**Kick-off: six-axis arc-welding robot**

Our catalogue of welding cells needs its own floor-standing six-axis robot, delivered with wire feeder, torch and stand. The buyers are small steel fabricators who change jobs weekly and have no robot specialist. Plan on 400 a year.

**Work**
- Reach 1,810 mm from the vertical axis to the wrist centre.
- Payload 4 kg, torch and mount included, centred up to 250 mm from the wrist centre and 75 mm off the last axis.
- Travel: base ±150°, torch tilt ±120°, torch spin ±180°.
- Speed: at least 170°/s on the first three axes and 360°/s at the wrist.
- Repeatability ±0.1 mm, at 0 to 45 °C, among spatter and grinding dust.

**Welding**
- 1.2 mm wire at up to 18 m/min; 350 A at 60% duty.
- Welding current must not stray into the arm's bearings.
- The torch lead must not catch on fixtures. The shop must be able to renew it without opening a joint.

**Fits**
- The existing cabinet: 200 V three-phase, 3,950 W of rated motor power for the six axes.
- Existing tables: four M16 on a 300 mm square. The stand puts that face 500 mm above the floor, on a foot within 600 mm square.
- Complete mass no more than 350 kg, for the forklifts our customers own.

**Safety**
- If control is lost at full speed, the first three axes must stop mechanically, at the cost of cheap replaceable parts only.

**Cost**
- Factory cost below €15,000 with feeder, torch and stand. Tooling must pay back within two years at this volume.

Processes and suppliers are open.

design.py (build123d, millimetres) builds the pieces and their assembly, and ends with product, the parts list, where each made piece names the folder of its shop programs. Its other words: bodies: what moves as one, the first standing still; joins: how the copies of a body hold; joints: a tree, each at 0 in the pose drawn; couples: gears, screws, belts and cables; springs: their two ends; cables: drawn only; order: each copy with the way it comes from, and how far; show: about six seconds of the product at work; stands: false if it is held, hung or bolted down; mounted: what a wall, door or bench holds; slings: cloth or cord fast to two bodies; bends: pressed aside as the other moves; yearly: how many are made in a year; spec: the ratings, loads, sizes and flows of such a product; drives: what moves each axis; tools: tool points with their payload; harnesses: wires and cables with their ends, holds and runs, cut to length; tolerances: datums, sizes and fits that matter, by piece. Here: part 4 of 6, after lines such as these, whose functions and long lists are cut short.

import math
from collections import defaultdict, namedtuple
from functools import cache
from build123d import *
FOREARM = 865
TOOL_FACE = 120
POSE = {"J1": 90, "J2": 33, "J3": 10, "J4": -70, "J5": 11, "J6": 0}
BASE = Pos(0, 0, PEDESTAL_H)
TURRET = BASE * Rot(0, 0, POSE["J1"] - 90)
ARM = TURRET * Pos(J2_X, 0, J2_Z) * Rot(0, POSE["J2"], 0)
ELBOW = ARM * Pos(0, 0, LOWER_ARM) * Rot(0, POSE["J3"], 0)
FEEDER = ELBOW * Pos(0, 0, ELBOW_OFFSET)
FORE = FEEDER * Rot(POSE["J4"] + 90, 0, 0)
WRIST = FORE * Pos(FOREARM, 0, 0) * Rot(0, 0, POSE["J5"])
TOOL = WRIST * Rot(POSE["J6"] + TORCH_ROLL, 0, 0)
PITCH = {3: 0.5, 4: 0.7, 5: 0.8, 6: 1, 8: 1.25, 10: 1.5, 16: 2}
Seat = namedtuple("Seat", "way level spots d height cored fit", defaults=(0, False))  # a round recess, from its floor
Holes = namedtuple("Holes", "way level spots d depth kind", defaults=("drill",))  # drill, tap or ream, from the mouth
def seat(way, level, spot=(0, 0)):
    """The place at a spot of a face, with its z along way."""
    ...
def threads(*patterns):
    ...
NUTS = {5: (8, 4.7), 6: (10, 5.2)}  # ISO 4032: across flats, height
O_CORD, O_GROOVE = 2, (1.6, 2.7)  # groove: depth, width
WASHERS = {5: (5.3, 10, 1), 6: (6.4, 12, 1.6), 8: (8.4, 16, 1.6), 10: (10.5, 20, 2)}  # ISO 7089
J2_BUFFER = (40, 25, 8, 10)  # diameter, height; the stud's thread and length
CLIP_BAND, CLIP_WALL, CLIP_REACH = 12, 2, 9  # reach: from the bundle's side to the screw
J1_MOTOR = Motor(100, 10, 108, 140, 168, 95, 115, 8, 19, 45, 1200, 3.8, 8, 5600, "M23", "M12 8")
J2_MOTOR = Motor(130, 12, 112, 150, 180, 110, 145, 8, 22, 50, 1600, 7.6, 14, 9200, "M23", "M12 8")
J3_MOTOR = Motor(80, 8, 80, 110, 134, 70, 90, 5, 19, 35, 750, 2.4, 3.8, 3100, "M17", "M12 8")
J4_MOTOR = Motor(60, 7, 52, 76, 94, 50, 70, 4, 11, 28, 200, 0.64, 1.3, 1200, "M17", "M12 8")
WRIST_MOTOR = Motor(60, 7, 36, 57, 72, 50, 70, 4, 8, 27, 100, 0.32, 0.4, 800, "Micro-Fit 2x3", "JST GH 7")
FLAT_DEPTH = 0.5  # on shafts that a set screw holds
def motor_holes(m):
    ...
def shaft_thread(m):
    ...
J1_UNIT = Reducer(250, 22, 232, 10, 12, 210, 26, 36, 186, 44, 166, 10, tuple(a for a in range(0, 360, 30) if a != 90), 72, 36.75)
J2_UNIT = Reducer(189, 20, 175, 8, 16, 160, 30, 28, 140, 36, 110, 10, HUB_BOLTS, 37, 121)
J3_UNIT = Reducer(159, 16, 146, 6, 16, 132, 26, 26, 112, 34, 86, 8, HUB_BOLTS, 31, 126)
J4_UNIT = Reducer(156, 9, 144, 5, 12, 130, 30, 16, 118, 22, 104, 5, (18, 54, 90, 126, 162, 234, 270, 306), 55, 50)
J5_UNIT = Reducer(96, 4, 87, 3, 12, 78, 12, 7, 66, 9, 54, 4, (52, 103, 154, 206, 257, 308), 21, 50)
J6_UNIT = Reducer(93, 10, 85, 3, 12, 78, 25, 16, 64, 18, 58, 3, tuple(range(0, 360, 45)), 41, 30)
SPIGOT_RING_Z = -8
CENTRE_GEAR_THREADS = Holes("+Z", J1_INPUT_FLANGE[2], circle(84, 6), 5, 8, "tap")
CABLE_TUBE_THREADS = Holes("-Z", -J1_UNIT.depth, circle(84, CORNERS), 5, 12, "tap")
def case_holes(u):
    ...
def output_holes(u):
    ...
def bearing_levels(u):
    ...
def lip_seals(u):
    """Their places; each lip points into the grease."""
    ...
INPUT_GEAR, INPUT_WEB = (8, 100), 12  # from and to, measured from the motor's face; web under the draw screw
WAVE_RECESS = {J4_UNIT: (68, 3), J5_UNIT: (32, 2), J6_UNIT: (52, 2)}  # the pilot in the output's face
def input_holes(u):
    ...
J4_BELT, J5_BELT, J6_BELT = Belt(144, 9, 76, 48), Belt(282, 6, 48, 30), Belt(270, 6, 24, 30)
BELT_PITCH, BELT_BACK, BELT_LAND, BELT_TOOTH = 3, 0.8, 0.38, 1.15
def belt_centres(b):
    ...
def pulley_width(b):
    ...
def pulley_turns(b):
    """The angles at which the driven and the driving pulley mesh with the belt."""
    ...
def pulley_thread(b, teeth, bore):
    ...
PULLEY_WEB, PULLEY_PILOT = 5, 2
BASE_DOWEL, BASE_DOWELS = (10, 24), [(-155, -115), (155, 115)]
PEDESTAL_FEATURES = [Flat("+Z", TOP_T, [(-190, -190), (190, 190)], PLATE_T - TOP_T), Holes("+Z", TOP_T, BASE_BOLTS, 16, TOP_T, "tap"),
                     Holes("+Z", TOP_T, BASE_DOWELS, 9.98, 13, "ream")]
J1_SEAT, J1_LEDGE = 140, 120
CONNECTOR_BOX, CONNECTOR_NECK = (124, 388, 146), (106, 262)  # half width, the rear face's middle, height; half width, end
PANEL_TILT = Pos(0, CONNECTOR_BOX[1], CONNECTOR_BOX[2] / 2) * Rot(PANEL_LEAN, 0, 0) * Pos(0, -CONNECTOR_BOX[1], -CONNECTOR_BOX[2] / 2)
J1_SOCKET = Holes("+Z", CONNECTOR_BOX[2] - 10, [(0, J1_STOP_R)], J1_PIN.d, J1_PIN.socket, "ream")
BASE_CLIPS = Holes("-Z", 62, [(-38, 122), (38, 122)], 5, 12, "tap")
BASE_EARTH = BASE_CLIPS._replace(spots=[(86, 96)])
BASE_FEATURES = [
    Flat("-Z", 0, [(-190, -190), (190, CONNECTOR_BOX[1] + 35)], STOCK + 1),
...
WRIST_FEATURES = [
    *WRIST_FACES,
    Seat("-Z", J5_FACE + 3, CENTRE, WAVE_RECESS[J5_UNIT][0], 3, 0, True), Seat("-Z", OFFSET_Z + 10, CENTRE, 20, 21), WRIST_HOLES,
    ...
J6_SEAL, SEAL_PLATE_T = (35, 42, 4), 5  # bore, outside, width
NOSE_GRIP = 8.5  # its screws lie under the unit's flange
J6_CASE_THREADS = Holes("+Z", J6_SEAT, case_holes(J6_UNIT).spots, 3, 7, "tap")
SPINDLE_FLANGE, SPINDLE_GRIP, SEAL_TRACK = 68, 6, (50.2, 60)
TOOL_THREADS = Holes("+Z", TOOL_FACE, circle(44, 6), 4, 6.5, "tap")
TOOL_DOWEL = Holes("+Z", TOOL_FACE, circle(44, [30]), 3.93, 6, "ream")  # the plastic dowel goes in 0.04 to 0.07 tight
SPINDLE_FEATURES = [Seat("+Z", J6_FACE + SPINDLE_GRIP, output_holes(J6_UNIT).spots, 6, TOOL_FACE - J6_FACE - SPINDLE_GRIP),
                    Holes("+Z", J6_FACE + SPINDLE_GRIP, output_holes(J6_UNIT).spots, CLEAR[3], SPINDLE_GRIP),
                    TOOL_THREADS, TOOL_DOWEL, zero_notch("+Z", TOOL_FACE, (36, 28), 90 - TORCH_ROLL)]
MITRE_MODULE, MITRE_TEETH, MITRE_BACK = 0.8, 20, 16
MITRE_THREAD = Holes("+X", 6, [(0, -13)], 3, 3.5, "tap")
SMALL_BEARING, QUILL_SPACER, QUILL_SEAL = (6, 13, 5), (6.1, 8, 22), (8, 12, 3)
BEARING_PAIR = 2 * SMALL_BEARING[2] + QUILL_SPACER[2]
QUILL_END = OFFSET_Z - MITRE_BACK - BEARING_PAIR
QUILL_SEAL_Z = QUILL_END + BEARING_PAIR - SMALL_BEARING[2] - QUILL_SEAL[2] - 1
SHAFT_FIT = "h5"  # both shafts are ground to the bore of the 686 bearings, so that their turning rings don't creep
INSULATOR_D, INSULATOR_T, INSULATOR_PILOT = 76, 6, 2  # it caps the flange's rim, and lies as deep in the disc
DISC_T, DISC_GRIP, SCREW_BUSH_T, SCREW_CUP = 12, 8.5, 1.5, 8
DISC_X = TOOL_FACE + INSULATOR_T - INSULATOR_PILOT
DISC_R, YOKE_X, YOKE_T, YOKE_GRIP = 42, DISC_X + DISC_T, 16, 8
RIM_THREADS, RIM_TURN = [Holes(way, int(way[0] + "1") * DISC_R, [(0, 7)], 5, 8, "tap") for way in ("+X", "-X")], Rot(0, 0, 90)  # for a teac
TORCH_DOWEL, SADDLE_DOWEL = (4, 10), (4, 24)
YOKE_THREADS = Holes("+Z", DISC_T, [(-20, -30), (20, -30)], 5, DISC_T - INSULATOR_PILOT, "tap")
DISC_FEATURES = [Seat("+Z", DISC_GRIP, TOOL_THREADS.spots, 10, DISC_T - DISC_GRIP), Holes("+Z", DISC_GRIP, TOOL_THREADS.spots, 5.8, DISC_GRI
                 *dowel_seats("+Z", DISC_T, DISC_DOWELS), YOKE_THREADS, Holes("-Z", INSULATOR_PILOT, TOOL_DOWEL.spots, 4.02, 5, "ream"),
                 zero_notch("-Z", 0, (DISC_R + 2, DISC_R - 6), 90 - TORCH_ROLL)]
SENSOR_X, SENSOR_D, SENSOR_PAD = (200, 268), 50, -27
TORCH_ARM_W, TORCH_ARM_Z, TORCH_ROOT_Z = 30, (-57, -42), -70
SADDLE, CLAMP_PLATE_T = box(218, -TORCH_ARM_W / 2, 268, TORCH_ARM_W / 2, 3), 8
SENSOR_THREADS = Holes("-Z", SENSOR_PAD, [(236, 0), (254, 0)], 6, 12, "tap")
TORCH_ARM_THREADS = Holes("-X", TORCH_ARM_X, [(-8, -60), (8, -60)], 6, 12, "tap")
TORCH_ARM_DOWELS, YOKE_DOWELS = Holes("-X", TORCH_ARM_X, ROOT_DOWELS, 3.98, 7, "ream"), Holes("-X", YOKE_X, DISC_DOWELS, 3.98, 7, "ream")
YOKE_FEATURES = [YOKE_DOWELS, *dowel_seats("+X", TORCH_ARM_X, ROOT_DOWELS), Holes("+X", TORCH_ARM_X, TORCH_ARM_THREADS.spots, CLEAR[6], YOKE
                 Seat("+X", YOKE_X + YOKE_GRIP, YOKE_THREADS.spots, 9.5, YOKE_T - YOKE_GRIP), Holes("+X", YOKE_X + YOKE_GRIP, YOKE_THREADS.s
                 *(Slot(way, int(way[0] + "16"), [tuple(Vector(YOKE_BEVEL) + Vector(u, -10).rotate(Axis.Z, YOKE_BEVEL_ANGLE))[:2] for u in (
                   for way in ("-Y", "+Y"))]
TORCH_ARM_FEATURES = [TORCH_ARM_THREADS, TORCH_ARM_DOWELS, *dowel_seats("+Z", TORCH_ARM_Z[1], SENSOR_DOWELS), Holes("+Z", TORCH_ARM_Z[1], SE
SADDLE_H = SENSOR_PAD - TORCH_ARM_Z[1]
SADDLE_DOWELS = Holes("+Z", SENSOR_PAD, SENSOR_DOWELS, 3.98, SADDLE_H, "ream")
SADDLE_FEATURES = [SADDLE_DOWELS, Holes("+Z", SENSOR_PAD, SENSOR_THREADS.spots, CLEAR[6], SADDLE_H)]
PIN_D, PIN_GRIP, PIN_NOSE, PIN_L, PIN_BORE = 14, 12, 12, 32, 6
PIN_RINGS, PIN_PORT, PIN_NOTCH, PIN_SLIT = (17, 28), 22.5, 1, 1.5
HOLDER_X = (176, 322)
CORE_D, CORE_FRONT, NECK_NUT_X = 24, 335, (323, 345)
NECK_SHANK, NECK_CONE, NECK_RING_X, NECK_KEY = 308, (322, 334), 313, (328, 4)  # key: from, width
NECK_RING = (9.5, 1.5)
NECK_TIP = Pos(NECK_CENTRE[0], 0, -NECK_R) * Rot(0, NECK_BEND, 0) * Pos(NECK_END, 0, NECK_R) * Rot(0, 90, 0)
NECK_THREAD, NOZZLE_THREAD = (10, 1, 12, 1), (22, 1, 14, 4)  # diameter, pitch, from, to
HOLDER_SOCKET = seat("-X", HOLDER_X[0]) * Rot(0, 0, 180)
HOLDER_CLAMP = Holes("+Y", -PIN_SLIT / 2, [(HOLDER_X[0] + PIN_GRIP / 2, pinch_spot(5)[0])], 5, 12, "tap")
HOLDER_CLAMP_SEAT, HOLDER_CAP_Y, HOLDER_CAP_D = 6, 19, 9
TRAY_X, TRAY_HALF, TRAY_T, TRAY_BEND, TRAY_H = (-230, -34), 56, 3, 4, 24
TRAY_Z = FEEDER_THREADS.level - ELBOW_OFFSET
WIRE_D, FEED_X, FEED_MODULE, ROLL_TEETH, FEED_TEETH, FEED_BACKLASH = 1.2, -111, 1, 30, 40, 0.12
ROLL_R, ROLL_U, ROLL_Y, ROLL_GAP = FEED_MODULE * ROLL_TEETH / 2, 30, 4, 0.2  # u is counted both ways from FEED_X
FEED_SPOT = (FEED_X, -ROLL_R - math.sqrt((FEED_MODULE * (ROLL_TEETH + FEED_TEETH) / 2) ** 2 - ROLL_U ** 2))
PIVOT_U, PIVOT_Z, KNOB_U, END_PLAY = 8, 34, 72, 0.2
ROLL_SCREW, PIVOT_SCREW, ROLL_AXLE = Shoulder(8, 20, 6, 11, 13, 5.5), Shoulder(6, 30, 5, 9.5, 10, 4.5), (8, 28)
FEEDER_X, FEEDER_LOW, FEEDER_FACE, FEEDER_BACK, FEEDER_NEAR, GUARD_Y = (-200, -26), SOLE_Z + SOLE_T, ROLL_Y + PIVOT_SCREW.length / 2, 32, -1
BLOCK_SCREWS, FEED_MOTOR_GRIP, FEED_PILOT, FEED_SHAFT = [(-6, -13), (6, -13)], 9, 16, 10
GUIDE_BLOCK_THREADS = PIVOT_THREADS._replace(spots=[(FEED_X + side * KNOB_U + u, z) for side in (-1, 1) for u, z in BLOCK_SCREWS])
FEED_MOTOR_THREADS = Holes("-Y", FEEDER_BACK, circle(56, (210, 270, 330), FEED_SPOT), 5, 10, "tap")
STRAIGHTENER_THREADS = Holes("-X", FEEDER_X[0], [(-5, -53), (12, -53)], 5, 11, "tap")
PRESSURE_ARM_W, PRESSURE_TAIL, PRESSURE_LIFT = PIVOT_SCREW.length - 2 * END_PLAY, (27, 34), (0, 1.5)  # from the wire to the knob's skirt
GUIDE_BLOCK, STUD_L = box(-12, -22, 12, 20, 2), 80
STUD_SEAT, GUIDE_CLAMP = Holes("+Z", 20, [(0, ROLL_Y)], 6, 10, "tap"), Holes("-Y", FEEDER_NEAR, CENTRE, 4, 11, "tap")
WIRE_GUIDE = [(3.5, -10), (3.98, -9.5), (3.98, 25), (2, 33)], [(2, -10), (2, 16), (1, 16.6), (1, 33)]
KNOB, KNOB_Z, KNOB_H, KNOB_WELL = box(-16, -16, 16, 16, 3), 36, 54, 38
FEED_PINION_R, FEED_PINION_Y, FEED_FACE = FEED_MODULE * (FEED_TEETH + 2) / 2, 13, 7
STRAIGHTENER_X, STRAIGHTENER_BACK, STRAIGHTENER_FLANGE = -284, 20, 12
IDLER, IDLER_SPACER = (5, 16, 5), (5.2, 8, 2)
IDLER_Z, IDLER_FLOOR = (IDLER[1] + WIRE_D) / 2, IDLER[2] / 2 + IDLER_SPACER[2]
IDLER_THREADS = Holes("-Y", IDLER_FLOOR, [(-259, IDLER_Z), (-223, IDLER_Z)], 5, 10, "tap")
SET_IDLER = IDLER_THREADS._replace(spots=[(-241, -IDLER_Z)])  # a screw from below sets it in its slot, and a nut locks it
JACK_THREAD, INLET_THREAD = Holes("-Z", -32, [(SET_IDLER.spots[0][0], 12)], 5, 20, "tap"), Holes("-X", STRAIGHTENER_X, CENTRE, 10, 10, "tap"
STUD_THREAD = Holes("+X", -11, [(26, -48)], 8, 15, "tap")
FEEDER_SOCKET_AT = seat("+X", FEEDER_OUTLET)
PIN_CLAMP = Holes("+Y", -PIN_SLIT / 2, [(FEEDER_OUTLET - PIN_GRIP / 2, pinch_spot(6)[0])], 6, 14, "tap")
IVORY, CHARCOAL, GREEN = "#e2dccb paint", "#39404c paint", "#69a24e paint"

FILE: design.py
MADE = {  # the A356 castings come from the foundry solution treated and aged, T6
    ("mild steel S235", GREEN): ["Pedestal top", "Pedestal column", "Pedestal foot"],
    ("cast iron", CHARCOAL): ["Base", "Turret"],
    ("ductile iron", CHARCOAL): ["Lifting eye"],
    ("aluminium 6061-T6", CHARCOAL): ["Hose block"],
    ("mild steel S235", CHARCOAL): ["Connector plate", "Side plate", "Feeder tray"],
    ("mild steel S235", "#17171d paint"): ["Spatter shield"],
    ("mild steel S235", "zinc steel"): ["Motor plate", "J4 motor plate", "J2 stop pin", "J3 stop pin"],
    ("structural steel S355", "zinc steel"): ["J1 stop pin"],
    ("aluminium A356", IVORY): ["Lower arm", "Elbow housing", "Forearm tube", "Forearm beam", "Belt cover", "Wrist housing"],
    ("aluminium 5052-H32", IVORY): ["Battery lid", "Arm cover", "Shoulder cap", "Elbow cap", "Elbow hatch", "Lower hatch", "J4 belt lid", "Cable guide"],
    ("aluminium 6061-T6", IVORY): ["Wrist nose"],
    ("aluminium 6061-T6", "aluminium"): ["Seal plate", "Torch disc", "Torch yoke", "Torch arm", "Guide block", "Pressure arm", "Pressure knob", "Straightener"],
    ("aluminium 6061-T6", "#232a44 paint"): ["Torch saddle"],
    ("mild steel S235", "#232a44 paint"): ["Clamp plate"],
    ("aluminium A356", "#1c2028 paint"): ["Feeder body"],
    ("aluminium 5052-H32", "#66718c paint"): ["Feeder guard"],
    ("brass C360", "brass"): ["Wire guide", "Centre guide"],
    ("spring steel", "steel"): ["Pressure spring"],
    ("phenolic laminate", "#1e1c1c plastic"): ["Feeder sole"],
    ("alloy steel 42CrMo4", "steel"): ["Centre gear", "J1 pinion", "J6 pinion", "J6 gear", "Tool spindle", "Feed pinion"],
    ("steel C45", "steel"): ["Quill", "Pivot shaft", "Pinion cartridge"],
    ("acetal (POM)", "white plastic"): ["Cable tube", "Guide sleeve", "Collar liner", "Tube bush"],
    ("stainless steel 304", "bright steel"): ["Torch tube"],
    ("phenolic laminate", "#3a2a20 plastic"): ["Insulator"],
    ("FR4", "green plastic"): ["Battery board"],
}
PIECES = {name: {"folder": name.lower().replace(" ", "_"), "material": material, "finish": finish} for (material, finish), names in MADE.items() for name in names}


def bought(name, sold_as, material, finish, grams, *tapped):
    PIECES[name] = {"bought": sold_as, "material": material, "finish": finish, "grams": round(grams, 1), "threads": threads(*tapped)}


def axial_thread(name, male, d, pitch, start, end, at=Location()):
    first, last = ((at * Pos(0, 0, z)).position for z in (start, end))
    PIECES[name].setdefault("threads", []).append({"male": male, "d": d, "pitch": pitch, "from": first, "to": last})


MOTORS = {"J1": J1_MOTOR, "J2": J2_MOTOR, "J3": J3_MOTOR, "J4": J4_MOTOR, "Wrist": WRIST_MOTOR}
for axis, m in MOTORS.items():
    sold = f"AC servo motor 200 V {m.watts} W, {m.torque} N m, to {6000 if m.size == 60 else 4500} rpm, flange {m.size}, with shaft seal, 24 V brake {m.holds} N m and absolute encoder"
    bought(f"{axis} motor stator", sold, "steel", "#1c2028 paint", 0.58 * m.grams, motor_holes(m))
    bought(f"{axis} motor rotor", sold, "steel", "steel", 0.22 * m.grams, shaft_thread(m))
    bought(f"{axis} motor brake", sold, "steel", "#1c2028 paint", 0.16 * m.grams)
    bought(f"{axis} motor encoder", sold, "PBT-GF30", "black plastic", 0.04 * m.grams)
for axis, u, rated, moment, grams, paint in (("J1", J1_UNIT, 980, 2450, 19500, "steel"), ("J2", J2_UNIT, 784, 2150, 9300, IVORY), ("J3", J3_UNIT, 412, 1660, 6300, IVORY)):
    sold = f"cycloidal reducer, {u.ratio} to 1, {rated} N m, with angular contact main bearings, tilting moment {moment} N m"
    bought(f"{axis} reducer case", sold, "alloy steel", paint, 0.32 * grams, case_holes(u))
    bought(f"{axis} reducer carrier", sold, "alloy steel", "steel", 0.57 * grams, *([CABLE_TUBE_THREADS] if u is J1_UNIT else [output_holes(u)]))
    bought(f"{axis} reducer input", sold, "alloy steel", "steel", 0.045 * grams, *[CENTRE_GEAR_THREADS][:u is J1_UNIT])
    bought(f"{axis} main bearing", sold, "bearing steel", "bright steel", 0.03 * grams)
    bought(f"{axis} lip seal", sold, "rubber NBR", "black rubber", 0.005 * grams)
for axis, u, size, rated, moment, grams in (("J4", J4_UNIT, "special unit built to order round a large-bore gear set 32", 43, 580, (2160, 1008, 432)),
                                            ("J5", J5_UNIT, "flat hollow unit 20", 17, 93, (372, 174, 74)),
                                            ("J6", J6_UNIT, "large-bore unit 25, FBS-2UH type", 15, 93, (860, 250, 190))):
    sold = (f"strain wave reducer, {size}, {u.ratio} to 1, {rated} N m, outside {u.flange}, bore {u.bore}, sealed, "
            f"with preloaded crossed roller bearing, tilting moment {moment} N m")
    bought(f"{axis} reducer case", sold, "alloy steel", "steel", grams[0])
    bought(f"{axis} reducer output", sold, "bearing steel", "bright steel", grams[1], output_holes(u))
    bought(f"{axis} wave generator", sold, "alloy steel", "bright steel", grams[2], input_holes(u))
for axis, b in (("J4", J4_BELT), ("J5", J5_BELT), ("J6", J6_BELT)):
    bought(f"{axis} belt", f"timing belt HTD 3M, 3 mm pitch, {b.width} wide, endless, {b.teeth * BELT_PITCH} long", "rubber", "black rubber", b.teeth * b.width / 150)
for name, b, teeth, bore, grams in (("J4 pulley", J4_BELT, J4_BELT.driven, J4_UNIT.bore, 75), ("J4 motor pulley", J4_BELT, J4_BELT.driver, J4_MOTOR.shaft, 48),
                                    ("J5 pulley", J5_BELT, J5_BELT.driven, J5_UNIT.bore, 20), ("J6 pulley", J6_BELT, J6_BELT.driven, SHAFT_D, 26),
                                    ("Wrist motor pulley", J5_BELT, J5_BELT.driver, WRIST_MOTOR.shaft, 14)):
    bought(name, f"timing pulley HTD 3M, {teeth} teeth, {b.width} mm belt, bore {bore}", "aluminium 6061", "aluminium", grams, *[pulley_thread(b, teeth, bore)][:bore < 20])
for part in ("outer", "inner"):
    PIECES[f"Quill bearing {part}"] = {"bought": "BEARING 686"}  # 2RS: a rubber seal on each side
    PIECES[f"Idler {part}"] = {"bought": "BEARING 625"}
FEED_MOTOR = "worm gear motor 24 V 90 W, 175 rpm, 3 N m, shaft 10, with terminal box"
bought("Feed motor", FEED_MOTOR, "aluminium", "#1c2028 paint", 1350, FEED_MOTOR_THREADS)
bought("Feed motor shaft", FEED_MOTOR, "steel", "steel", 100)
bought("Feed roll", "geared feed roll 30 for 1.2 wire, V-groove, module 1, 30 teeth, hardened, with bronze bush of bore 8", "alloy steel", "blackened steel", 80)
for name, s, grams in (("Roll screw", ROLL_SCREW, 15), ("Pivot screw", PIVOT_SCREW, 10)):
    bought(name, f"shoulder screw {s.d} x {s.length}, M{s.thread}, ISO 7379, 12.9", "alloy steel", "steel", grams)
    axial_thread(name, True, s.thread, PITCH[s.thread], 0, -s.tip)
bought("Idler spacer", "spacer sleeve 5.2 x 8 x 2", "steel", "steel", 0.5)
bought("Feeder inlet", "quick coupling M10 for a wire conduit, in a rubber boot", "brass", "#2e3238 plastic", 110)
axial_thread("Feeder inlet", True, INLET_THREAD.d, PITCH[INLET_THREAD.d], 0, -9, seat("-X", STRAIGHTENER_X))
bought("Gas valve", "gas solenoid valve 2/2, closed at rest, 24 V 7 W, push-in fittings 6, with lead", "aluminium", "aluminium", 110)
bought("Torch socket", "torch cable socket 350 A for a notched pin 14, nickel-plated, with gas port and M8 terminal", "brass", "steel", 480, STUD_THREAD, PIN_CLAMP)
for name, material, finish, grams, *tapped in (("Shock sensor", "aluminium", "#232a44 paint", 430, SENSOR_THREADS), ("Torch holder", "PPS-GF40", "#1d2030 plastic", 90),
                                               ("Holder core", "brass", "brass", 500, HOLDER_CLAMP)):
    bought(name, "insulated torch holder 350 A with pinch socket and shock sensor, normally closed contact on an M8 socket", material, finish, grams, *tapped)
for name, material, finish, grams in (("Torch neck", "stainless steel 304", "blackened steel", 100), ("Neck sleeve", "glass-mica laminate", "#d8d2c0 plastic", 13),
                                      ("Neck conductor", "copper", "copper", 160), ("Nozzle bush", "brass", "blackened steel", 110), ("Neck nut", "PPS-GF40", "#1d2030 plastic", 22)):
    bought(name, "robot swan neck 45 degrees, 350 A air-cooled, with dead outer tube, keyed cone and union nut", material, finish, grams)
bought("Gas diffuser", "tip holder M10x1 to M6 with gas holes, 350 A", "brass", "brass", 25)
bought("Spatter guard", "ceramic nozzle insulator for a 350 A neck", "alumina ceramic", "white plastic", 6)
bought("Contact tip", "contact tip M6 x 40 for 1.2 wire, CuCrZr, 7 across flats", "copper", "copper", 12)
bought("Gas nozzle", "conical gas nozzle M22x1, bore 16", "copper", "copper", 95)
for name, material, finish, grams in (("Cable boot", "PA6-GF30", "black plastic", 25), ("Power pin", "brass", "brass", 54),
                                      ("Stud boot", "PA6-GF30", "black plastic", 7), ("Power stud", "brass", "brass", 55)):
    bought(name, "torch cable end fitting 350 A, notched pin 14, with insulating boot", material, finish, grams)
bought("Holder cap", "blanking plug for a 9 hole, nylon", "PA6", "black plastic", 0.5)
bought("Quill spacer", "precision spacer sleeve 6.1 x 8 x 22", "steel", "steel", 3.6)
bought("Mitre gear", "mitre gear, module 0.8, 20 teeth, bore 6, hardened", "alloy steel", "steel", 8, MITRE_THREAD)
bought("Spindle seal", "rotary shaft seal 35 x 42 x 4, NBR", "rubber NBR", "black rubber", 4)
bought("Quill seal", "rotary shaft seal 8 x 12 x 3, NBR, without spring", "rubber NBR", "black rubber", 0.5)
bought("J1 stop sleeve", "urethane tube 32 x 24, 95 Shore A, 65 long", "TPU", "black plastic", 24)
bought("J2 buffer", "cast urethane buffer 40 x 25, 60 Shore D, on a steel plate with stud M8x10", "TPU", "black plastic", 62)
bought("J2 stop sleeve", "urethane tube 32 x 24, 95 Shore A, 41 long", "TPU", "black plastic", 17)
bought("J3 stop sleeve", "urethane cap 28 x 30, bore 15, 95 Shore A", "TPU", "#c98f3c plastic", 16)
bought("Brace cap", "domed protective cap 40 with stud M10x8, polyamide", "PA6", "#c98f3c plastic", 22)
bought("Hose plug", "rubber blanking plug for a 25 hole", "rubber", "#5a4e4a plastic", 8)
bought("Grease nipple", "cone-head grease nipple M6x1, brass", "brass", "brass", 3)
bought("Encoder battery", "lithium battery pack 3.6 V 3.3 Ah, two ER14335 with fuse and diodes in a hard case with two lugs, with leads", "ABS", "blue plastic", 40)
for name, insert in (("Bulkhead socket", "modular insert, 8 pins 40 A and 16 pins 16 A, 500 V"), ("Signal socket", "insert of 72 pins, 250 V 10 A")):
    bought(name, f"heavy-duty connector 16B, {insert}, with leading earth contacts, bulkhead housing and locking levers", "aluminium", "#8d979e paint", 210)
bought("Hood", "heavy-duty connector 16B, high side-entry hood M32 with the mating insert, earthed through its frame", "aluminium", "#8d979e paint", 290)
bought("Hood gland", "cable gland M32x1.5 with bend protection, polyamide", "PA6", "black plastic", 50)
axial_thread("Hood", False, *GLAND_THREAD[:2], 0, -GLAND_THREAD[2] - 4, HOOD_ENTRY)
axial_thread("Hood gland", True, *GLAND_THREAD[:2], 0, -GLAND_THREAD[2])
bought("Cable wrap", "spatter sleeve of split leather for a torch cable, 50 x 350, with hook-and-loop seam and tabs", "leather", "#5b4c47 plastic", 70)
bought("Grommet", "slit rubber grommet, hole 26, bore 11, for 2 mm sheet", "rubber", "black rubber", 3)
bought("Guide grommet", "rubber grommet, hole 50, bore 44, for 4 mm sheet", "rubber", "black rubber", 9)
for name, grams in (("Screw bush", 0.6), ("Screw cap", 0.3)):
    bought(name, "insulating screw cup M4 with cap, epoxy laminate G11", "FR4", "#3a2a20 plastic", grams)
bought("Cover nut", "knurled press-in nut M5, for a 7 hole in 3 mm sheet", "steel", "zinc steel", 2)
bought("Conduit fitting", "straight flanged fitting for corrugated conduit 34", "PA6", "black plastic", 12)
PANEL_FITTINGS = {"Welding socket": (WELD_SOCKET, "welding current panel socket 400 A, in a keyed insulating shell", "PA6-GF30", "black plastic", 25),
                  "Gas inlet": (GAS_INLET, "bulkhead push-in fitting 6", "brass", "brass", 36),
                  "Feeder socket": (FEEDER_SOCKET, "circular panel socket, 6 pins, 10 A, with a Micro-Fit header on its back", "brass", "brass", 60)}
for name, (spot, sold, material, finish, grams) in PANEL_FITTINGS.items():
    bought(name, sold, material, finish, grams)
    bought(f"{name} nut", f"panel nut M{PANEL_HOLES[spot]}x1", material, finish, grams / 6)
    axial_thread(name, True, PANEL_HOLES[spot], 1, 1 - PANEL_T, FITTING_REAR)
    axial_thread(f"{name} nut", False, PANEL_HOLES[spot], 1, 0, 5)
bought("Welding contact", PIECES["Welding socket"]["bought"], "brass", "brass", 90, TANG_THREAD)
CLIPS = {"Conduit clip": CONDUIT_D, "Harness clip": 17, "Arm harness clip": 14, "Welding cable clip": 19, "Branch clip": 12, "Wrist harness clip": 9, "Lead clip": 6}
for name, d in CLIPS.items():
    bought(name, f"cushioned cable clip for a bundle of {d}, one M5 screw", "steel", "zinc steel", d / 2)
axial_thread("Grease nipple", True, 6, 1, 0, -5.5)
axial_thread("J2 buffer", True, J2_BUFFER[2], PITCH[J2_BUFFER[2]], 0, -J2_BUFFER[3])
axial_thread("Brace cap", True, BRACE_THREAD.d, PITCH[BRACE_THREAD.d], 0, -8)
axial_thread("Holder core", True, CORE_D, 1.5, HOLDER_X[1], CORE_FRONT, seat("+X", 0))
axial_thread("Neck nut", False, CORE_D, 1.5, NECK_NUT_X[0], CORE_FRONT + 3, seat("+X", 0))
axial_thread("Contact tip", True, 6, 1, 24, 30)
axial_thread("Gas diffuser", False, 6, 1, 23, 32)
axial_thread("Gas diffuser", False, *NECK_THREAD)
axial_thread("Neck conductor", True, *NECK_THREAD, NECK_TIP)
axial_thread("Nozzle bush", True, *NOZZLE_THREAD)
axial_thread("Gas nozzle", False, *NOZZLE_THREAD[:2], 2, 15)
axial_thread("Cover nut", False, 5, PITCH[5], ARM_COVER_T - 0.2, -COVER_NUT_H)
PIECES.update({"Base bolt": {"bought": "ISO4017 M16x45"}, "Base washer": {"bought": "ISO7089 M16"}, "Beam dowel": {"bought": "ISO2338 6x20"},
               "Saddle dowel": {"bought": "ISO2338 {}x{}".format(*SADDLE_DOWEL)}, "Roll axle": {"bought": "ISO2338 {}x{}".format(*ROLL_AXLE)},
               "Pressure stud": {"bought": f"ROD M{STUD_SEAT.d}x{STUD_L}"}, **{f"Nut M{d}": {"bought": f"ISO4032 M{d}"} for d in NUTS},
               "Torch dowel": {"bought": "ISO2338 {}x{}".format(*TORCH_DOWEL)}, "Base dowel": {"bought": "ISO2338 {}x{}".format(*BASE_DOWEL)},
               **{f"{name} O-ring": {"bought": "ORING {}x{}".format(*NECK_RING)} for name in ("Neck", "Pin")},
               **{f"Washer M{d}": {"bought": f"ISO7089 M{d} hardened steel, 300 HV", "material": "steel", "finish": "blackened steel"} for d in WASHERS}})
for name, bore in (("J2", J2_UNIT.spigot), ("J3", J3_UNIT.spigot), ("Tube", TUBE_OD), ("Tube foot", J1_UNIT.bore)):
    PIECES[f"{name} O-ring"] = {"bought": f"ORING {bore - 2 * O_GROOVE[0]:g}x{O_CORD}"}
bought("Tool dowel", "PEEK dowel pin 4 x 16, insulating", "PEEK", "white plastic", 0.3)


def close_sizes(features, *turned_fits, position=0.05, reamed="H7"):
    """Pilot seats are held to H8 and dowel holes to H7, both in a close position, which also sets the gears' centres.

    A turned fit is its diameter, a level on it and its band.
    """
    def on_axis(f, lift, size):
        return [{"at": tuple((seat(f.way, f.level, s) * Pos(0, 0, lift)).position), "d": f.d, "size": size, "position": position} for s in f.spots]

    seats = [on_axis(f, f.height / 2, "H8") for f in features if isinstance(f, Seat) and f.fit]
    pins = [on_axis(f, -f.depth / 2, reamed) for f in features if isinstance(f, Holes) and f.kind == "ream"]
    return {"general": "ISO 2768-mK", "features": sum(seats + pins, [{"at": (0, 0, z), "d": d, "size": size} for d, z, size in turned_fits])}

TOLERANCES = {"Base": close_sizes(BASE_FEATURES), "Turret": close_sizes(TURRET_FEATURES, position=0.07), "Lower arm": close_sizes(ARM_FEATURES, position=0.12),
              "Elbow housing": close_sizes(ELBOW_FEATURES), "Forearm tube": close_sizes(TUBE_FEATURES), "Forearm beam": close_sizes(BEAM_FEATURES),
              "Wrist housing": close_sizes(WRIST_FEATURES), "Pedestal top": close_sizes(PEDESTAL_FEATURES), "Torch arm": close_sizes(TORCH_ARM_FEATURES),
              "Wrist nose": close_sizes([], (J6_UNIT.spigot, J6_SEAT - 8, "H7"), (GEAR_ROOM - 0.02, WRIST_FRONT - 2, "h7")),
              "Tool spindle": close_sizes(SPINDLE_FEATURES, (SPINDLE_FLANGE - 0.02, TOOL_FACE - 5, "h7"), (WAVE_RECESS[J6_UNIT][0] - 0.02, J6_FACE - 1, "h7"), reamed="H9"),
              "Pivot shaft": close_sizes([], (SHAFT_D, QUILL_END + BEARING_PAIR / 2, SHAFT_FIT)), "J6 pinion": close_sizes([], (SHAFT_D, MITRE_BACK + BEARING_PAIR / 2, SHAFT_FIT)),
              "Torch yoke": close_sizes(YOKE_FEATURES), "Torch saddle": close_sizes(SADDLE_FEATURES), "Torch disc": close_sizes(DISC_FEATURES, (INSULATOR_D, 1, "H8"))}

# ---------------------------------------------------------------- Where each copy goes, in the order of assembly
PLACES, BODIES = defaultdict(list), defaultdict(list, base=[])


def point(frame, *xyz):
    return (frame * Pos(*xyz)).position


def heading(frame, way):
    """A direction of a frame, given as "+X" or as a vector, in the product."""
    local = point(seat(way, 0), 0, 0, 1) if isinstance(way, str) else Vector(way).normalized()
    return point(frame, *local) - frame.position


def copy(name, body, at):
    PLACES[name].append(at)
    BODIES[body].append(f"{name}-{len(PLACES[name])}")
    return BODIES[body][-1]


def put(copies, frame=None, way="+Z", travel=60):
    step = {"put": [copies] if isinstance(copies, str) else copies}
    return step if frame is None else {**step, "from": heading(frame, way), "travel": travel}


def fit(name, body, at, way="+Z", travel=60):
    return put(copy(name, body, at), at, way, travel)


def led(step, frame, *moves):
    """The step with a way in of several moves, from its place outward."""
    return {"put": step["put"], "path": [point(frame, *move) - frame.position for move in moves]}


def group(name, steps, frame, way, travel):
    return [{"group": name, "steps": steps}, put(f"@{name}", frame, way, travel)]


def places(frame, holes, lift=0):
    return [frame * seat(holes.way, holes.level, s) * Pos(0, 0, lift) for s in holes.spots]


def screws(body, frame, holes, grip, length, kind="Cap"):
    """A screw in each of these threads, through a grip of that thickness."""
    name = f"{kind} screw M{holes.d}x{length}"
    standard = {"Cap": "ISO4762", "Button": "ISO7380", "Set": "ISO4026"}[kind]  # classes 12.9, 10.9 and 45H
    lock, finish = ("nylon patch", "zinc steel") if kind == "Button" else ("thread lock", "blackened steel")
    PIECES[name] = {"bought": f"{standard} M{holes.d}x{length} with {lock}", "finish": finish}
    return put([copy(name, body, at) for at in places(frame, holes, grip)], frame, holes.way, length + 2)


def motor(axis, body, rotor_body, at, turn=0):
    return put([*(copy(f"{axis} motor {part}", body, at) for part in ("stator", "brake", "encoder")), copy(f"{axis} motor rotor", rotor_body, at * Rot(0, 0, turn))])


def cycloidal(axis, u, case_body, case_at, carrier_body, carrier_at, *more):
    unit = [copy(f"{axis} reducer case", case_body, case_at), copy(f"{axis} reducer carrier", carrier_body, carrier_at),
            *(copy(f"{axis} main bearing", case_body, case_at * Pos(0, 0, z)) for z in bearing_levels(u)),
            *(copy(f"{axis} lip seal", case_body, case_at * at) for at in lip_seals(u)), *more]
    return [put(unit)] if u is J1_UNIT else [put(unit), fit(f"{axis} O-ring", case_body, case_at * Pos(0, 0, SPIGOT_RING_Z), "-Z")]


def geared_motor(axis, body, at):
    m, rotor = MOTORS[axis], f"{axis} rotor"
    return group(f"{axis} motor", [motor(axis, body, rotor, at), fit(f"{axis} reducer input", rotor, at, "-Z"), screws(rotor, at, shaft_thread(m), INPUT_WEB, 25)], at, "+Z", 150)


def stop_pins(axis, body, frame, sockets):
    return [fit(f"{axis} stop {part}", body, at, travel=70) for at in places(frame, sockets) for part in ("pin", "sleeve")]


HOLDS, EARTHS = {}, {}


def earth(name, body, frame, holes, out, length=10):
    """A screw on a ring terminal, on a bare face; it is noted as an end for the harness."""
    step = screws(body, frame, holes, 1, length, "Button")
    EARTHS[name] = {"on": step["put"][0], "by": "ring M5", "mm2": 6, "at": places(frame, holes)[0].position, "out": heading(frame, out), "row": heading(frame, holes.way)}
    return step


def clip(hold, name, body, at, turn):
    """A P-clip under a screw, turned so; it is noted as a hold for the harness."""
    at, d = at * Rot(0, 0, turn), CLIPS[name]
    step = fit(name, body, at, travel=20)
    HOLDS[hold] = {"by": step["put"][0], "at": point(at, d / 2 + CLIP_REACH, 0, d / 2 + CLIP_WALL), "along": heading(at, "+Y")}
    return step


def clips(body, frame, holes, *which, length=10):
    return [*(clip(hold, name, body, at, turn) for at, (hold, name, turn) in zip(places(frame, holes), which)), screws(body, frame, holes, CLIP_WALL, length, "Button")]


def set_screw(body, frame, holes, shaft, length):
    """It bears on the flat of a shaft."""
    return screws(body, frame, holes, shaft / 2 - FLAT_DEPTH + length - holes.level, length, "Set")


J1_AT = TURRET * Pos(0, 0, J1_SEAT)
J1_MOTOR_AT = TURRET * seat("+Z", J1_MOTOR_Z, J1_MOTOR_SPOT) * Rot(0, 0, 90)
J1_PINION_AT = J1_MOTOR_AT * Pos(0, 0, -J1_MOTOR.reach - 1) * Rot(0, 0, 180 / J1_PINION_TEETH)
TUBE_AT = J1_AT * Pos(0, 0, -J1_UNIT.depth)
REAR = BASE * PANEL_TILT
PANEL_AT = REAR * seat("-Y", CONNECTOR_BOX[1] + PANEL_T)
J2_AT, J2_OUT = TURRET * seat("-Y", J2_SEAT, J2[0]), ARM * seat("-Y", J2_SEAT)
J2_MOTOR_AT = TURRET * seat("+Y", J2_MOTOR_Y, J2[0]) * Rot(0, 0, 90)
J3_AT, J3_OUT = ELBOW * seat("-Y", J3_SEAT), ARM * seat("-Y", J3_SEAT, J3[0])
J3_MOTOR_AT = ELBOW * seat("+Y", J3_MOTOR_Y)
J4_AT, J4_OUT = FEEDER * seat("+X", J4_SEAT), FORE * seat("+X", J4_SEAT)
J4_BELT_AT = FEEDER * seat("+X", J4_BELT_X) * Rot(0, 0, J4_MOTOR_ANGLE)
J4_IN = J4_AT * Rot(0, 0, J4_MOTOR_ANGLE + pulley_turns(J4_BELT)[0])
J4_PLATE_AT = ELBOW * seat("+X", J4_PAD_X, J4_MOTOR_SPOT)
J4_MOTOR_AT = J4_PLATE_AT * Pos(0, 0, J4_PLATE_T) * Rot(0, 0, -90)
J4_HUB = J4_SEAT + input_holes(J4_UNIT).level - J4_BELT_X - pulley_width(J4_BELT) / 2
J5_AT, J5_OUT = FORE * Pos(FOREARM, 0, J5_SEAT), WRIST * Pos(0, 0, J5_SEAT)
WRIST_DRIVES = {"J5": (J5_BELT, -1, J5_BELT_Z), "J6": (J6_BELT, 1, J6_BELT_Z)}
BELT_ANGLE = {axis: math.degrees(math.atan2(MOTOR_Y[side], MOTOR_X[side] - FOREARM)) for axis, (b, side, z) in WRIST_DRIVES.items()}
BELT_AT = {axis: FORE * Pos(FOREARM, 0, z) * Rot(0, 0, BELT_ANGLE[axis]) for axis, (b, side, z) in WRIST_DRIVES.items()}
WRIST_MOTOR_AT = {axis: FORE * Pos(MOTOR_X[side], MOTOR_Y[side], MOTOR_DECK[side]) * Rot(0, 0, 180) for axis, (b, side, z) in WRIST_DRIVES.items()}
J5_IN = J5_AT * Rot(0, 0, BELT_ANGLE["J5"] + pulley_turns(J5_BELT)[0])
PIVOT_TURN = BELT_ANGLE["J6"] + pulley_turns(J6_BELT)[0] - POSE["J5"]
PIVOT_AT = WRIST * Rot(0, 0, PIVOT_TURN)
J6_PINION_TURN = PIVOT_TURN - 180 / MITRE_TEETH
J6_PINION_AT = WRIST * seat("+X", 0, (0, OFFSET_Z)) * Rot(0, 0, J6_PINION_TURN)
NOSE_AT, SPINDLE_AT = WRIST * seat("+X", 0), TOOL * seat("+X", 0)
DISC_AT = SPINDLE_AT * Pos(0, 0, DISC_X)
J6_GEAR_AT = NOSE_AT * Rot(0, 0, (180 - (J6_PINION_TURN - 90) * J6_PINION_TEETH) / J6_GEAR_TEETH - 90)
J6_AT, J6_OUT, J6_IN = (at * Pos(0, 0, J6_SEAT) for at in (NOSE_AT, SPINDLE_AT, J6_GEAR_AT))
OUTLET_AT, HOLDER_AT = FEEDER * FEEDER_SOCKET_AT, TOOL * HOLDER_SOCKET
ARM_COVER_AT = ARM * seat("-Y", ARM_OUTER)
HATCH_AT = ELBOW * seat("-Y", HATCH_THREADS.level + SHEET_T)
PORT_AT = ELBOW * seat("-Y", PORT_THREADS.level, PORT) * Rot(0, 0, PORT_ANGLE)
ARM_PORT_AT = ARM * seat("-Y", ARM_PORT_THREADS.level, ARM_PORT)
BATTERY_AT = TURRET * Pos(sum(x for x, _ in BATTERY_THREADS.spots) / 2, BATTERY_THREADS.spots[0][1], BATTERY_THREADS.level)


def on_panel(spot):
    return REAR * seat("+Y", CONNECTOR_BOX[1] + PANEL_T, spot)


def motor_pulley(name, body, b, belt_at, shaft):
    at = belt_at * Pos(belt_centres(b), 0, 0) * Rot(0, 0, pulley_turns(b)[1])
    return [fit(name, body, at, "-Z"), set_screw(body, at, pulley_thread(b, b.driver, shaft), shaft, 6)]


def wrist_drive(axis):
    (b, side, z), at, rotor = WRIST_DRIVES[axis], WRIST_MOTOR_AT[axis], f"{axis} rotor"
    plate = at * Pos(0, 0, -MOTOR_PLATE_T) * Rot(0, 0, 180) if side > 0 else at * Rot(0, 180, 0)
    steps = [motor("Wrist", "forearm", rotor, at, BELT_ANGLE[axis] + pulley_turns(b)[1] - 180), put(copy("Motor plate", "forearm", plate), at, "-Z"),
             screws("forearm", at, motor_holes(WRIST_MOTOR), MOTOR_PLATE_T, 10, "Button"), *motor_pulley("Wrist motor pulley", rotor, b, BELT_AT[axis], WRIST_MOTOR.shaft)]
    return [*group(f"{axis} motor", steps, FORE, "-Z", 110), screws("forearm", FORE, MOTOR_PLATE_THREADS[side], MOTOR_PLATE_T, 10, "Button")]


def mitre_gear(body, at):
    return [fit("Mitre gear", body, at, travel=20), set_screw(body, at, MITRE_THREAD, SHAFT_D, 3)]


def bearing_pair(shaft, frame, start):
    """Two small bearings with their spacer, for a shaft in the wrist."""
    def bearing(level, way):
        at = frame * Pos(0, 0, level)
        return put([copy("Quill bearing outer", "wrist", at), copy("Quill bearing inner", shaft, at)], at, way, 30)

    width = SMALL_BEARING[2]
    return [bearing(start, "-Z"), fit("Quill spacer", shaft, frame * Pos(0, 0, start + width)), bearing(start + BEARING_PAIR - width, "+Z")]


def cable_end(pin, boot_name, body, at):
    rings = [fit("Pin O-ring", body, at * Pos(0, 0, -depth), "-Z", 20) for depth in PIN_RINGS]
    return group(pin.lower(), [put([copy(name, body, at) for name in (pin, boot_name)]), *rings], at, "+Z", PIN_L + 4)


def washered(body, frame, holes, grip, length):
    """Cap screws on hardened washers."""
    washers = put([copy(f"Washer M{holes.d}", body, at) for at in places(frame, holes, grip)], frame, holes.way, 35)
    return [washers, screws(body, frame, holes, grip + WASHERS[holes.d][2], length)]


def dowels(name, body, frame, holes):
    return put([copy(name, body, at) for at in places(frame, holes, 1 - holes.depth)], frame, holes.way, 20)


def meshed(turn, teeth, toward, mate):
    """How a gear with mate teeth is turned, if it lies that way from one that is turned so."""
    return toward + 180 + (180 - (turn - toward) * teeth) / mate


def roll_places(side):
    """The driven and the pressure roll of one pair."""
    lower = meshed(90, FEED_TEETH, math.degrees(math.atan2(-ROLL_R - FEED_SPOT[1], side * ROLL_U)), ROLL_TEETH)
    return [FEEDER * seat("-Y", ROLL_Y, (FEED_X + side * ROLL_U, z)) * Rot(0, 0, turn) for z, turn in ((-ROLL_R, lower), (ROLL_R, meshed(lower, ROLL_TEETH, 90, ROLL_TEETH)))]


PAIRS = {"rear": -1, "front": 1}
FEED_AT = FEEDER * seat("-Y", FEED_PINION_Y, FEED_SPOT) * Rot(0, 0, 90)
PRESSURE_AT = {pair: FEEDER * Pos(FEED_X, ROLL_Y) * Rot(0, 0, 90 - 90 * side) for pair, side in PAIRS.items()}
IDLERS = {f"idler {k}": at for k, at in enumerate(places(FEEDER, IDLER_THREADS, IDLER_SPACER[2]) + places(FEEDER, SET_IDLER, IDLER_SPACER[2]), 1)}


def roll_pair(pair):
    """Two rolls with their wire guide, pressure arm, spring and knob."""
    side, arm, body = PAIRS[pair], PRESSURE_AT[pair], f"{pair} pressure arm"
    (lower, upper), block = roll_places(side), FEEDER * Pos(FEED_X + side * KNOB_U, 0)
    stud, = places(block, STUD_SEAT)
    return [fit("Feed roll", f"{pair} roll", lower), fit("Roll screw", "elbow", lower * Pos(0, 0, -ROLL_SCREW.length / 2)),
            *group(f"{pair} guide", [put(copy("Guide block", "elbow", block)), fit("Wire guide", "elbow", block * Rot(0, -90 * side, 0)),
                                     screws("elbow", block, GUIDE_CLAMP, 12 + FEEDER_NEAR + WIRE_GUIDE[0][1][0], 12),
                                     fit("Pressure stud", "elbow", stud * Pos(0, 0, STUD_L + 1 - STUD_SEAT.depth)), fit("Nut M6", "elbow", stud, travel=STUD_L)], FEEDER, "-Y", 80),
            screws("elbow", block, GUIDE_BLOCK_THREADS._replace(spots=BLOCK_SCREWS), FEEDER_FACE - FEEDER_NEAR, 45),
            *group(body, [put(copy("Pressure arm", body, arm)), put(copy("Feed roll", f"{pair} pressure roll", upper), FEEDER, "-Z"),
                          fit("Roll axle", body, upper * Pos(0, 0, -ROLL_AXLE[1] / 2))], FEEDER, "+Z", 100),
            fit("Pivot screw", "elbow", FEEDER * seat("-Y", FEEDER_FACE, (FEED_X + side * PIVOT_U, PIVOT_Z))),
            fit("Pressure spring", "elbow", arm * Pos(KNOB_U, 0, PRESSURE_TAIL[1])), fit("Pressure knob", "elbow", arm * Pos(KNOB_U, 0, KNOB_Z))]


def straightener():
    grip, back = IDLER[2] + IDLER_SPACER[2], FEEDER * seat("+Y", STRAIGHTENER_BACK, SET_IDLER.spots[0])
    steps = [put(copy("Straightener", "elbow", FEEDER))]
    for body, at in IDLERS.items():
        steps += [fit("Idler spacer", "elbow", at * Pos(0, 0, -IDLER_SPACER[2])), put([copy("Idler outer", body, at), copy("Idler inner", "elbow", at)], at)]
    steps += [screws("elbow", FEEDER, IDLER_THREADS, grip, 16), screws("elbow", FEEDER, SET_IDLER, grip, 30),
              fit("Washer M5", "elbow", back), fit("Nut M5", "elbow", back * Pos(0, 0, WASHERS[5][2]))]
    return [*group("straightener", steps, FEEDER, "-X", 60), screws("elbow", FEEDER, STRAIGHTENER_THREADS, STRAIGHTENER_FLANGE, 20),
            screws("elbow", FEEDER, JACK_THREAD, 45 + JACK_THREAD.level + IDLER_Z + SET_IDLER.d / 2, 45), fit("Feeder inlet", "elbow", FEEDER, "-X")]


# Clips and earth screws go in early here, and are only tightened once the harness lies
ORDER = [
    # J1
    put(copy("Turret", "turret", TURRET)),
    *group("J1 reducer", [*cycloidal("J1", J1_UNIT, "base", BASE * Pos(0, 0, J1_SEAT), "turret", J1_AT, copy("J1 reducer input", "J1 input", J1_AT)),
                          fit("Centre gear", "J1 input", J1_AT * Pos(0, 0, CENTRE_GEAR_THREADS.level)),
                          screws("J1 input", J1_AT, CENTRE_GEAR_THREADS, CENTRE_GEAR_WEB, 16)], TURRET, "-Z", 60),

    screws("turret", TURRET, Holes("-Z", J1_FACE, output_holes(J1_UNIT).spots, 10, 0), J1_UNIT.depth + J1_UNIT.face, 90),
    *group("cable tube", [put(copy("Cable tube", "turret", TUBE_AT)), *(fit(name, "turret", TUBE_AT * Pos(0, 0, z), travel=110) for name, (_, z) in TUBE_RINGS.items())],
           TURRET, "-Z", 130),
    screws("turret", J1_AT, CABLE_TUBE_THREADS, TUBE_FLANGE, 16, "Button"),
    *group("base", [put(copy("Base", "base", BASE)), *stop_pins("J1", "base", BASE, J1_SOCKET)], BASE, "-Z", 100),
    screws("base", BASE * Pos(0, 0, J1_SEAT), case_holes(J1_UNIT), J1_SEAT - J1_LEDGE, 40),
    *clips("base", BASE, BASE_CLIPS, ("weld base", "Welding cable clip", 0), ("base", "Harness clip", 180)),
    earth("base earth", "base", BASE, BASE_EARTH, (-2, -1, 0)),
    *group("J1 motor", [motor("J1", "turret", "J1 rotor", J1_MOTOR_AT, 180 / J1_PINION_TEETH), fit("J1 pinion", "J1 rotor", J1_PINION_AT, "-Z"),
                        screws("J1 rotor", J1_PINION_AT, J1_PINION_THREAD, 0, 6, "Set")], TURRET, "+Z", 70),
    screws("turret", TURRET, J1_MOTOR_THREADS, J1_MOTOR.flange, 25),
    *(fit("Grease nipple", "turret", places(TURRET, holes)[0], travel=12) for holes in (J1_GREASE, J2_GREASE)),
    *(screws("turret", TURRET, holes, 0, 10, "Button") for holes in (J1_VENT, J2_VENT)),
    screws("turret", TURRET, FOOT_THREAD, 0, 12),
    *(led(step, TURRET, (0, 0, 90), (0, -250, 0)) for step in clips("turret", TURRET, DECK_CLIPS, ("deck", "Harness clip", 180), ("weld deck", "Welding cable clip", 38))),
    *clips("turret", TURRET, MOTOR_CLIP, ("motors", "Branch clip", 125)),
    earth("turret earth", "turret", TURRET, TURRET_EARTH, (-2, -1, 0)),
    *clips("turret", TURRET * BOX_CLIP_AT, BOX_CLIP, ("box", "Conduit clip", 180)),
    *clips("turret", TURRET, FRONT_CLIP, ("weld box", "Welding cable clip", 45)),
    fit("Battery board", "turret", TURRET * Pos(*BOARD_AT, BOARD_THREADS.level)),
    screws("turret", TURRET, BOARD_THREADS, BOARD_T, 10, "Button"),
    fit("Encoder battery", "turret", BATTERY_AT),
    screws("turret", TURRET, BATTERY_THREADS, 2, 10, "Button"),
    *group("lifting eye", [put(copy("Lifting eye", "turret", TURRET)), fit("Hose block", "turret", TURRET), screws("turret", TURRET, BLOCK_THREADS, BLOCK_GRIP, 60),
                           fit("Hose plug", "turret", TURRET * seat("-Y", HOSE_BLOCK_Y[0], HOSE_SPOT), travel=15),
                           fit("Brace cap", "turret", places(TURRET, BRACE_THREAD)[0], travel=10)], TURRET, "+Z", 260),
    screws("turret", TURRET, LIFTING_THREADS, EYE_GRIP, 40),
    # J2
    fit("J2 buffer", "turret", places(TURRET, J2_BUFFER_THREAD)[0], travel=12),
    *stop_pins("J2", "turret", TURRET, J2_SOCKET),
    *group("J2 reducer", cycloidal("J2", J2_UNIT, "turret", J2_AT, "lower arm", J2_OUT), J2_AT, "+Z", 200),
    screws("turret", TURRET, J2_CASE_THREADS, J2_UNIT.thick, 35),
    fit("Lower arm", "lower arm", ARM, "-Y", 160),
    screws("lower arm", ARM, EAR_THREADS, 0, 16),
    screws("lower arm", ARM, HUB_OUTLETS, 0, 10, "Button"),
    *washered("lower arm", J2_OUT, output_holes(J2_UNIT), J2_HUB_HOLES.depth, 40),
    *geared_motor("J2", "turret", J2_MOTOR_AT),
    screws("turret", TURRET, J2_MOTOR_THREADS, J2_MOTOR.flange, 25),
    fit("Conduit fitting", "lower arm", ARM_PORT_AT),
    screws("lower arm", ARM, ARM_PORT_THREADS, FITTING_T, 10, "Button"),
    *clips("lower arm", ARM, ARM_CLIPS, ("arm low", "Arm harness clip", 180), ("arm middle", "Arm harness clip", 180)),
    *clips("lower arm", ARM, ELBOW_CLIP, ("arm high", "Conduit clip", 121)),
    earth("arm earth", "lower arm", ARM, ARM_EARTH, (-1, 0, -4)),
    # J3 and J4
    *group("elbow", [
        put(copy("Elbow housing", "elbow", ELBOW)),
        *group("J3 reducer", cycloidal("J3", J3_UNIT, "elbow", J3_AT, "lower arm", J3_OUT), J3_AT, "+Z", 80),
        screws("elbow", ELBOW, J3_CASE_THREADS, J3_UNIT.thick, 30),
        fit("Grease nipple", "elbow", places(ELBOW, J3_GREASE)[0]),
        screws("elbow", ELBOW, J3_VENT, 0, 10, "Button"),
        *stop_pins("J3", "elbow", ELBOW, J3_SOCKETS),
        screws("elbow", ELBOW, BARREL_THREADS, 0, 10, "Button"),
        earth("elbow earth", "elbow", ELBOW, ELBOW_EARTH, "-Z"),
        fit("Conduit fitting", "elbow", PORT_AT),
        screws("elbow", ELBOW, PORT_THREADS, FITTING_T, 10, "Button")], ELBOW, "+Y", 60),
    *washered("lower arm", J3_OUT, output_holes(J3_UNIT), J3_HUB_HOLES.depth, 35),
    *geared_motor("J3", "elbow", J3_MOTOR_AT),
    screws("elbow", ELBOW, J3_MOTOR_THREADS, J3_MOTOR.flange, 20),
    *group("J4 reducer", [put([copy("J4 reducer case", "elbow", J4_AT), copy("J4 reducer output", "forearm", J4_OUT), copy("J4 wave generator", "J4 input", J4_IN)]),
                          fit("J4 pulley", "J4 input", J4_IN * Pos(0, 0, J4_BELT_X - J4_SEAT), "-Z"),
                          screws("J4 input", J4_IN, input_holes(J4_UNIT), pulley_width(J4_BELT) + J4_HUB, 25)], ELBOW, "+X", 90),
    screws("elbow", ELBOW, J4_CASE_THREADS, J4_UNIT.thick, 20),
    {"put": [copy("J4 belt", "elbow", J4_BELT_AT)], "in_place": "wound"},  # it goes in slack on its pulley, and the motor's pulley slides into its loop
    *group("J4 motor", [motor("J4", "elbow", "J4 rotor", J4_MOTOR_AT, J4_MOTOR_ANGLE + pulley_turns(J4_BELT)[1] + 90),
                        fit("J4 motor plate", "elbow", J4_PLATE_AT, "-Z"), screws("elbow", J4_PLATE_AT, J4_MOTOR_THREADS, J4_MOTOR.flange, 12),
                        *motor_pulley("J4 motor pulley", "J4 rotor", J4_BELT, J4_BELT_AT, J4_MOTOR.shaft)], ELBOW, "+X", 80),
    screws("elbow", ELBOW, J4_PLATE_THREADS, J4_PLATE_T, 12),
    fit("J4 belt lid", "elbow", ELBOW * seat("-X", J4_LID_X, J4_MOTOR_SPOT)),
    screws("elbow", ELBOW, J4_LID_THREADS, SHEET_T, 10, "Button"),
    # Forearm
    fit("Guide sleeve", "forearm", FORE * seat("+X", SLEEVE_X), travel=100),
    fit("Forearm tube", "forearm", FORE, "+X"),
    screws("forearm", J4_OUT, output_holes(J4_UNIT), TUBE_WEB - SLEEVE_X, 20),
    put([copy("Beam dowel", "forearm", FORE * seat("+X", TUBE_END - 14, s)) for s in BEAM_DOWELS], FORE, "+X"),
    *group("beam", [put(copy("Forearm beam", "forearm", FORE)), fit("Collar liner", "forearm", FORE * seat("+X", TUBE_END, COLLAR_BORE.spots[0]), "-Z")], FORE, "+X", 60),
    screws("forearm", FORE, TUBE_THREADS._replace(spots=BEAM_BOLTS[0]), COLLAR_FRONT - TUBE_END, 55),
    screws("forearm", FORE, TUBE_THREADS._replace(spots=BEAM_BOLTS[1]), COLLAR_SEAT - TUBE_END, 25),
    screws("forearm", FORE * CUP_TURN, CUP_THREAD, 0, 10, "Button"),
    fit("Torch tube", "forearm", FORE * seat("+X", TORCH_TUBE_X[0]), "-Z", 390),
    fit("Tube bush", "elbow", FEEDER * seat("+X", J4_REAR), "-Z", 40),
    screws("elbow", ELBOW, BUSH_THREADS, BUSH_FLANGE, 12, "Button"),
    earth("beam earth", "forearm", FORE, BEAM_EARTH, (3, 1, 0)),
    *clips("forearm", FORE, BEAM_CLIP, ("beam", "Wrist harness clip", 90)),
    # J5 and J6
    put([copy("J5 reducer case", "forearm", J5_AT), copy("J5 reducer output", "wrist", J5_OUT), copy("J5 wave generator", "J5 input", J5_IN)], FORE),
    screws("forearm", FORE, J5_CASE_THREADS, J5_UNIT.thick, 10),
    fit("J5 pulley", "J5 input", J5_IN * Pos(0, 0, J5_BELT_Z - J5_SEAT), "-Z"),
    screws("J5 input", J5_IN, input_holes(J5_UNIT), PULLEY_WEB, 10),
    *group("quill", [put(copy("Quill", "wrist", WRIST)), fit("Quill seal", "wrist", WRIST * Pos(0, 0, QUILL_SEAL_Z), travel=20), *bearing_pair("pivot shaft", WRIST, QUILL_END),
                     *group("pivot shaft", [put(copy("Pivot shaft", "pivot shaft", PIVOT_AT)), *mitre_gear("pivot shaft", PIVOT_AT * Pos(0, 0, OFFSET_Z))], WRIST, "+Z", 60)],
           WRIST, "+Z", 70),
    fit("J6 pulley", "pivot shaft", PIVOT_AT * Pos(0, 0, J6_BELT_Z), "-Z"),
    set_screw("pivot shaft", PIVOT_AT * Pos(0, 0, J6_BELT_Z), pulley_thread(J6_BELT, J6_BELT.driven, SHAFT_D), SHAFT_D, 6),
    *group("wrist", [
        put(copy("Wrist housing", "wrist", WRIST)),
        *group("J6 pinion", [put(copy("Pinion cartridge", "wrist", J6_PINION_AT)), *bearing_pair("J6 pinion", J6_PINION_AT, MITRE_BACK),
                             fit("Seal plate", "wrist", NOSE_AT * Pos(0, 0, GEAR_FLOOR)),
                             fit("Spindle seal", "wrist", NOSE_AT * Pos(0, 0, GEAR_FLOOR + SEAL_PLATE_T - J6_SEAL[2])),
                             fit("J6 pinion", "J6 pinion", J6_PINION_AT), *mitre_gear("J6 pinion", J6_PINION_AT * Rot(180, 0, 0))], WRIST, "+X", 90),
        screws("wrist", WRIST, SEAL_PLATE_THREADS, SEAL_PLATE_T, 12)], WRIST, "+Z", 60),
    screws("wrist", J5_OUT, output_holes(J5_UNIT), 8, 16),
    fit("Wrist nose", "wrist", NOSE_AT),
    screws("wrist", WRIST, NOSE_THREADS, NOSE_GRIP, 16),
    *group("J6 reducer", [put([copy("J6 reducer case", "wrist", J6_AT), copy("J6 reducer output", "tool", J6_OUT), copy("J6 wave generator", "J6 input", J6_IN)]),
                          fit("J6 gear", "J6 input", J6_GEAR_AT, "-Z")], WRIST, "+X", 60),
    screws("wrist", NOSE_AT, J6_CASE_THREADS, J6_UNIT.thick, 16),
    fit("Tool spindle", "tool", SPINDLE_AT, travel=70),
    screws("tool", J6_OUT, output_holes(J6_UNIT), SPINDLE_GRIP, 12),
    fit("Grease nipple", "wrist", places(WRIST, MITRE_GREASE)[0], travel=12),
    *(screws("wrist", WRIST, plug, 0, 10, "Button") for plug in (WRIST_PLUG, MITRE_VENT)),
    screws("wrist", WRIST * WRIST_VENT_TURN, WRIST_VENT, 0, 12),
    screws("wrist", WRIST, WRIST_LEVEL, -0.5, 6, "Set"),
    *wrist_drive("J5"), *wrist_drive("J6"),
    *({"put": [copy(f"{axis} belt", "forearm", at)], "in_place": "wound"} for axis, at in BELT_AT.items()),  # over the flanges, with the motors slid in
    fit("Cable guide", "forearm", FORE * Pos(GUIDE_X, 0, GUIDE_THREADS.level)),
    screws("forearm", FORE, GUIDE_THREADS, GUIDE_T, 12),
    fit("Guide grommet", "forearm", FORE * seat("+X", GUIDE_X, (0, GUIDE_THREADS.level + GUIDE_EYE_Z)), travel=15),
    fit("Spatter shield", "forearm", FORE * Pos(0, 0, SHIELD_THREADS.level)),
    screws("forearm", FORE, SHIELD_THREADS, SHIELD_T, 10, "Button"),
    # Torch
    fit("Tool dowel", "tool", places(SPINDLE_AT, TOOL_DOWEL, -TOOL_DOWEL.depth)[0]),
    fit("Insulator", "tool", SPINDLE_AT * Pos(0, 0, TOOL_FACE)),
    *group("torch bracket", [put(copy("Torch arm", "tool", TOOL)), dowels("Torch dowel", "tool", TOOL, TORCH_ARM_DOWELS),
                             fit("Torch yoke", "tool", TOOL, "-X"), dowels("Torch dowel", "tool", TOOL, YOKE_DOWELS), screws("tool", TOOL, TORCH_ARM_THREADS, YOKE_T, 25),
                             fit("Torch disc", "tool", DISC_AT, "-Z"), screws("tool", DISC_AT, YOKE_THREADS, YOKE_GRIP, 16),
                             *(screws("tool", DISC_AT * RIM_TURN, holes, -0.5, 6, "Set") for holes in RIM_THREADS)], TOOL, "+X", 40),
    put([copy("Screw bush", "tool", at) for at in places(SPINDLE_AT, TOOL_THREADS, DISC_X + DISC_GRIP - TOOL_FACE)], TOOL, "+X", 15),
    screws("tool", SPINDLE_AT, TOOL_THREADS, DISC_X + DISC_GRIP + SCREW_BUSH_T - TOOL_FACE, 20),
    put([copy("Screw cap", "tool", at) for at in places(SPINDLE_AT, TOOL_THREADS, DISC_X + DISC_GRIP + SCREW_CUP - TOOL_FACE)], TOOL, "+X", 15),
    *group("saddle", [put(copy("Torch saddle", "tool", TOOL)),
                      put([copy("Saddle dowel", "tool", at) for at in places(TOOL, SADDLE_DOWELS, -(SADDLE_H + SADDLE_DOWEL[1]) / 2)], TOOL, "+Z", 25)], TOOL, "+Z", 80),
    *group("holder", [put([copy(name, "tool", TOOL) for name in ("Shock sensor", "Torch holder", "Holder core")]),
                      *cable_end("Power stud", "Stud boot", "tool", HOLDER_AT), screws("tool", TOOL, HOLDER_CLAMP, HOLDER_CLAMP_SEAT - HOLDER_CLAMP.level, 16),
                      fit("Holder cap", "tool", TOOL * seat("+Y", HOLDER_CAP_Y, HOLDER_CLAMP.spots[0]), travel=10)], TOOL, "+Z", 80),
    fit("Clamp plate", "tool", TOOL * Pos(0, 0, TORCH_ARM_Z[0] - CLAMP_PLATE_T), "-Z"),
    *washered("tool", TOOL, SENSOR_THREADS, SENSOR_PAD - TORCH_ARM_Z[0] + CLAMP_PLATE_T, 50),
    *group("neck", [put([*(copy(name, "tool", TOOL) for name in ("Torch neck", "Neck sleeve", "Neck conductor", "Neck nut")), copy("Nozzle bush", "tool", TOOL * NECK_TIP)]),
                    fit("Neck O-ring", "tool", TOOL * seat("-X", NECK_RING_X), travel=15),
                    *(fit(name, "tool", TOOL * NECK_TIP, travel=110) for name in ("Spatter guard", "Gas diffuser", "Contact tip", "Gas nozzle"))], TOOL, "+X", 50),
    # Feeder
    fit("Feeder tray", "elbow", FEEDER * Pos(0, 0, TRAY_Z)),
    screws("elbow", ELBOW, FEEDER_THREADS, TRAY_T, 20),
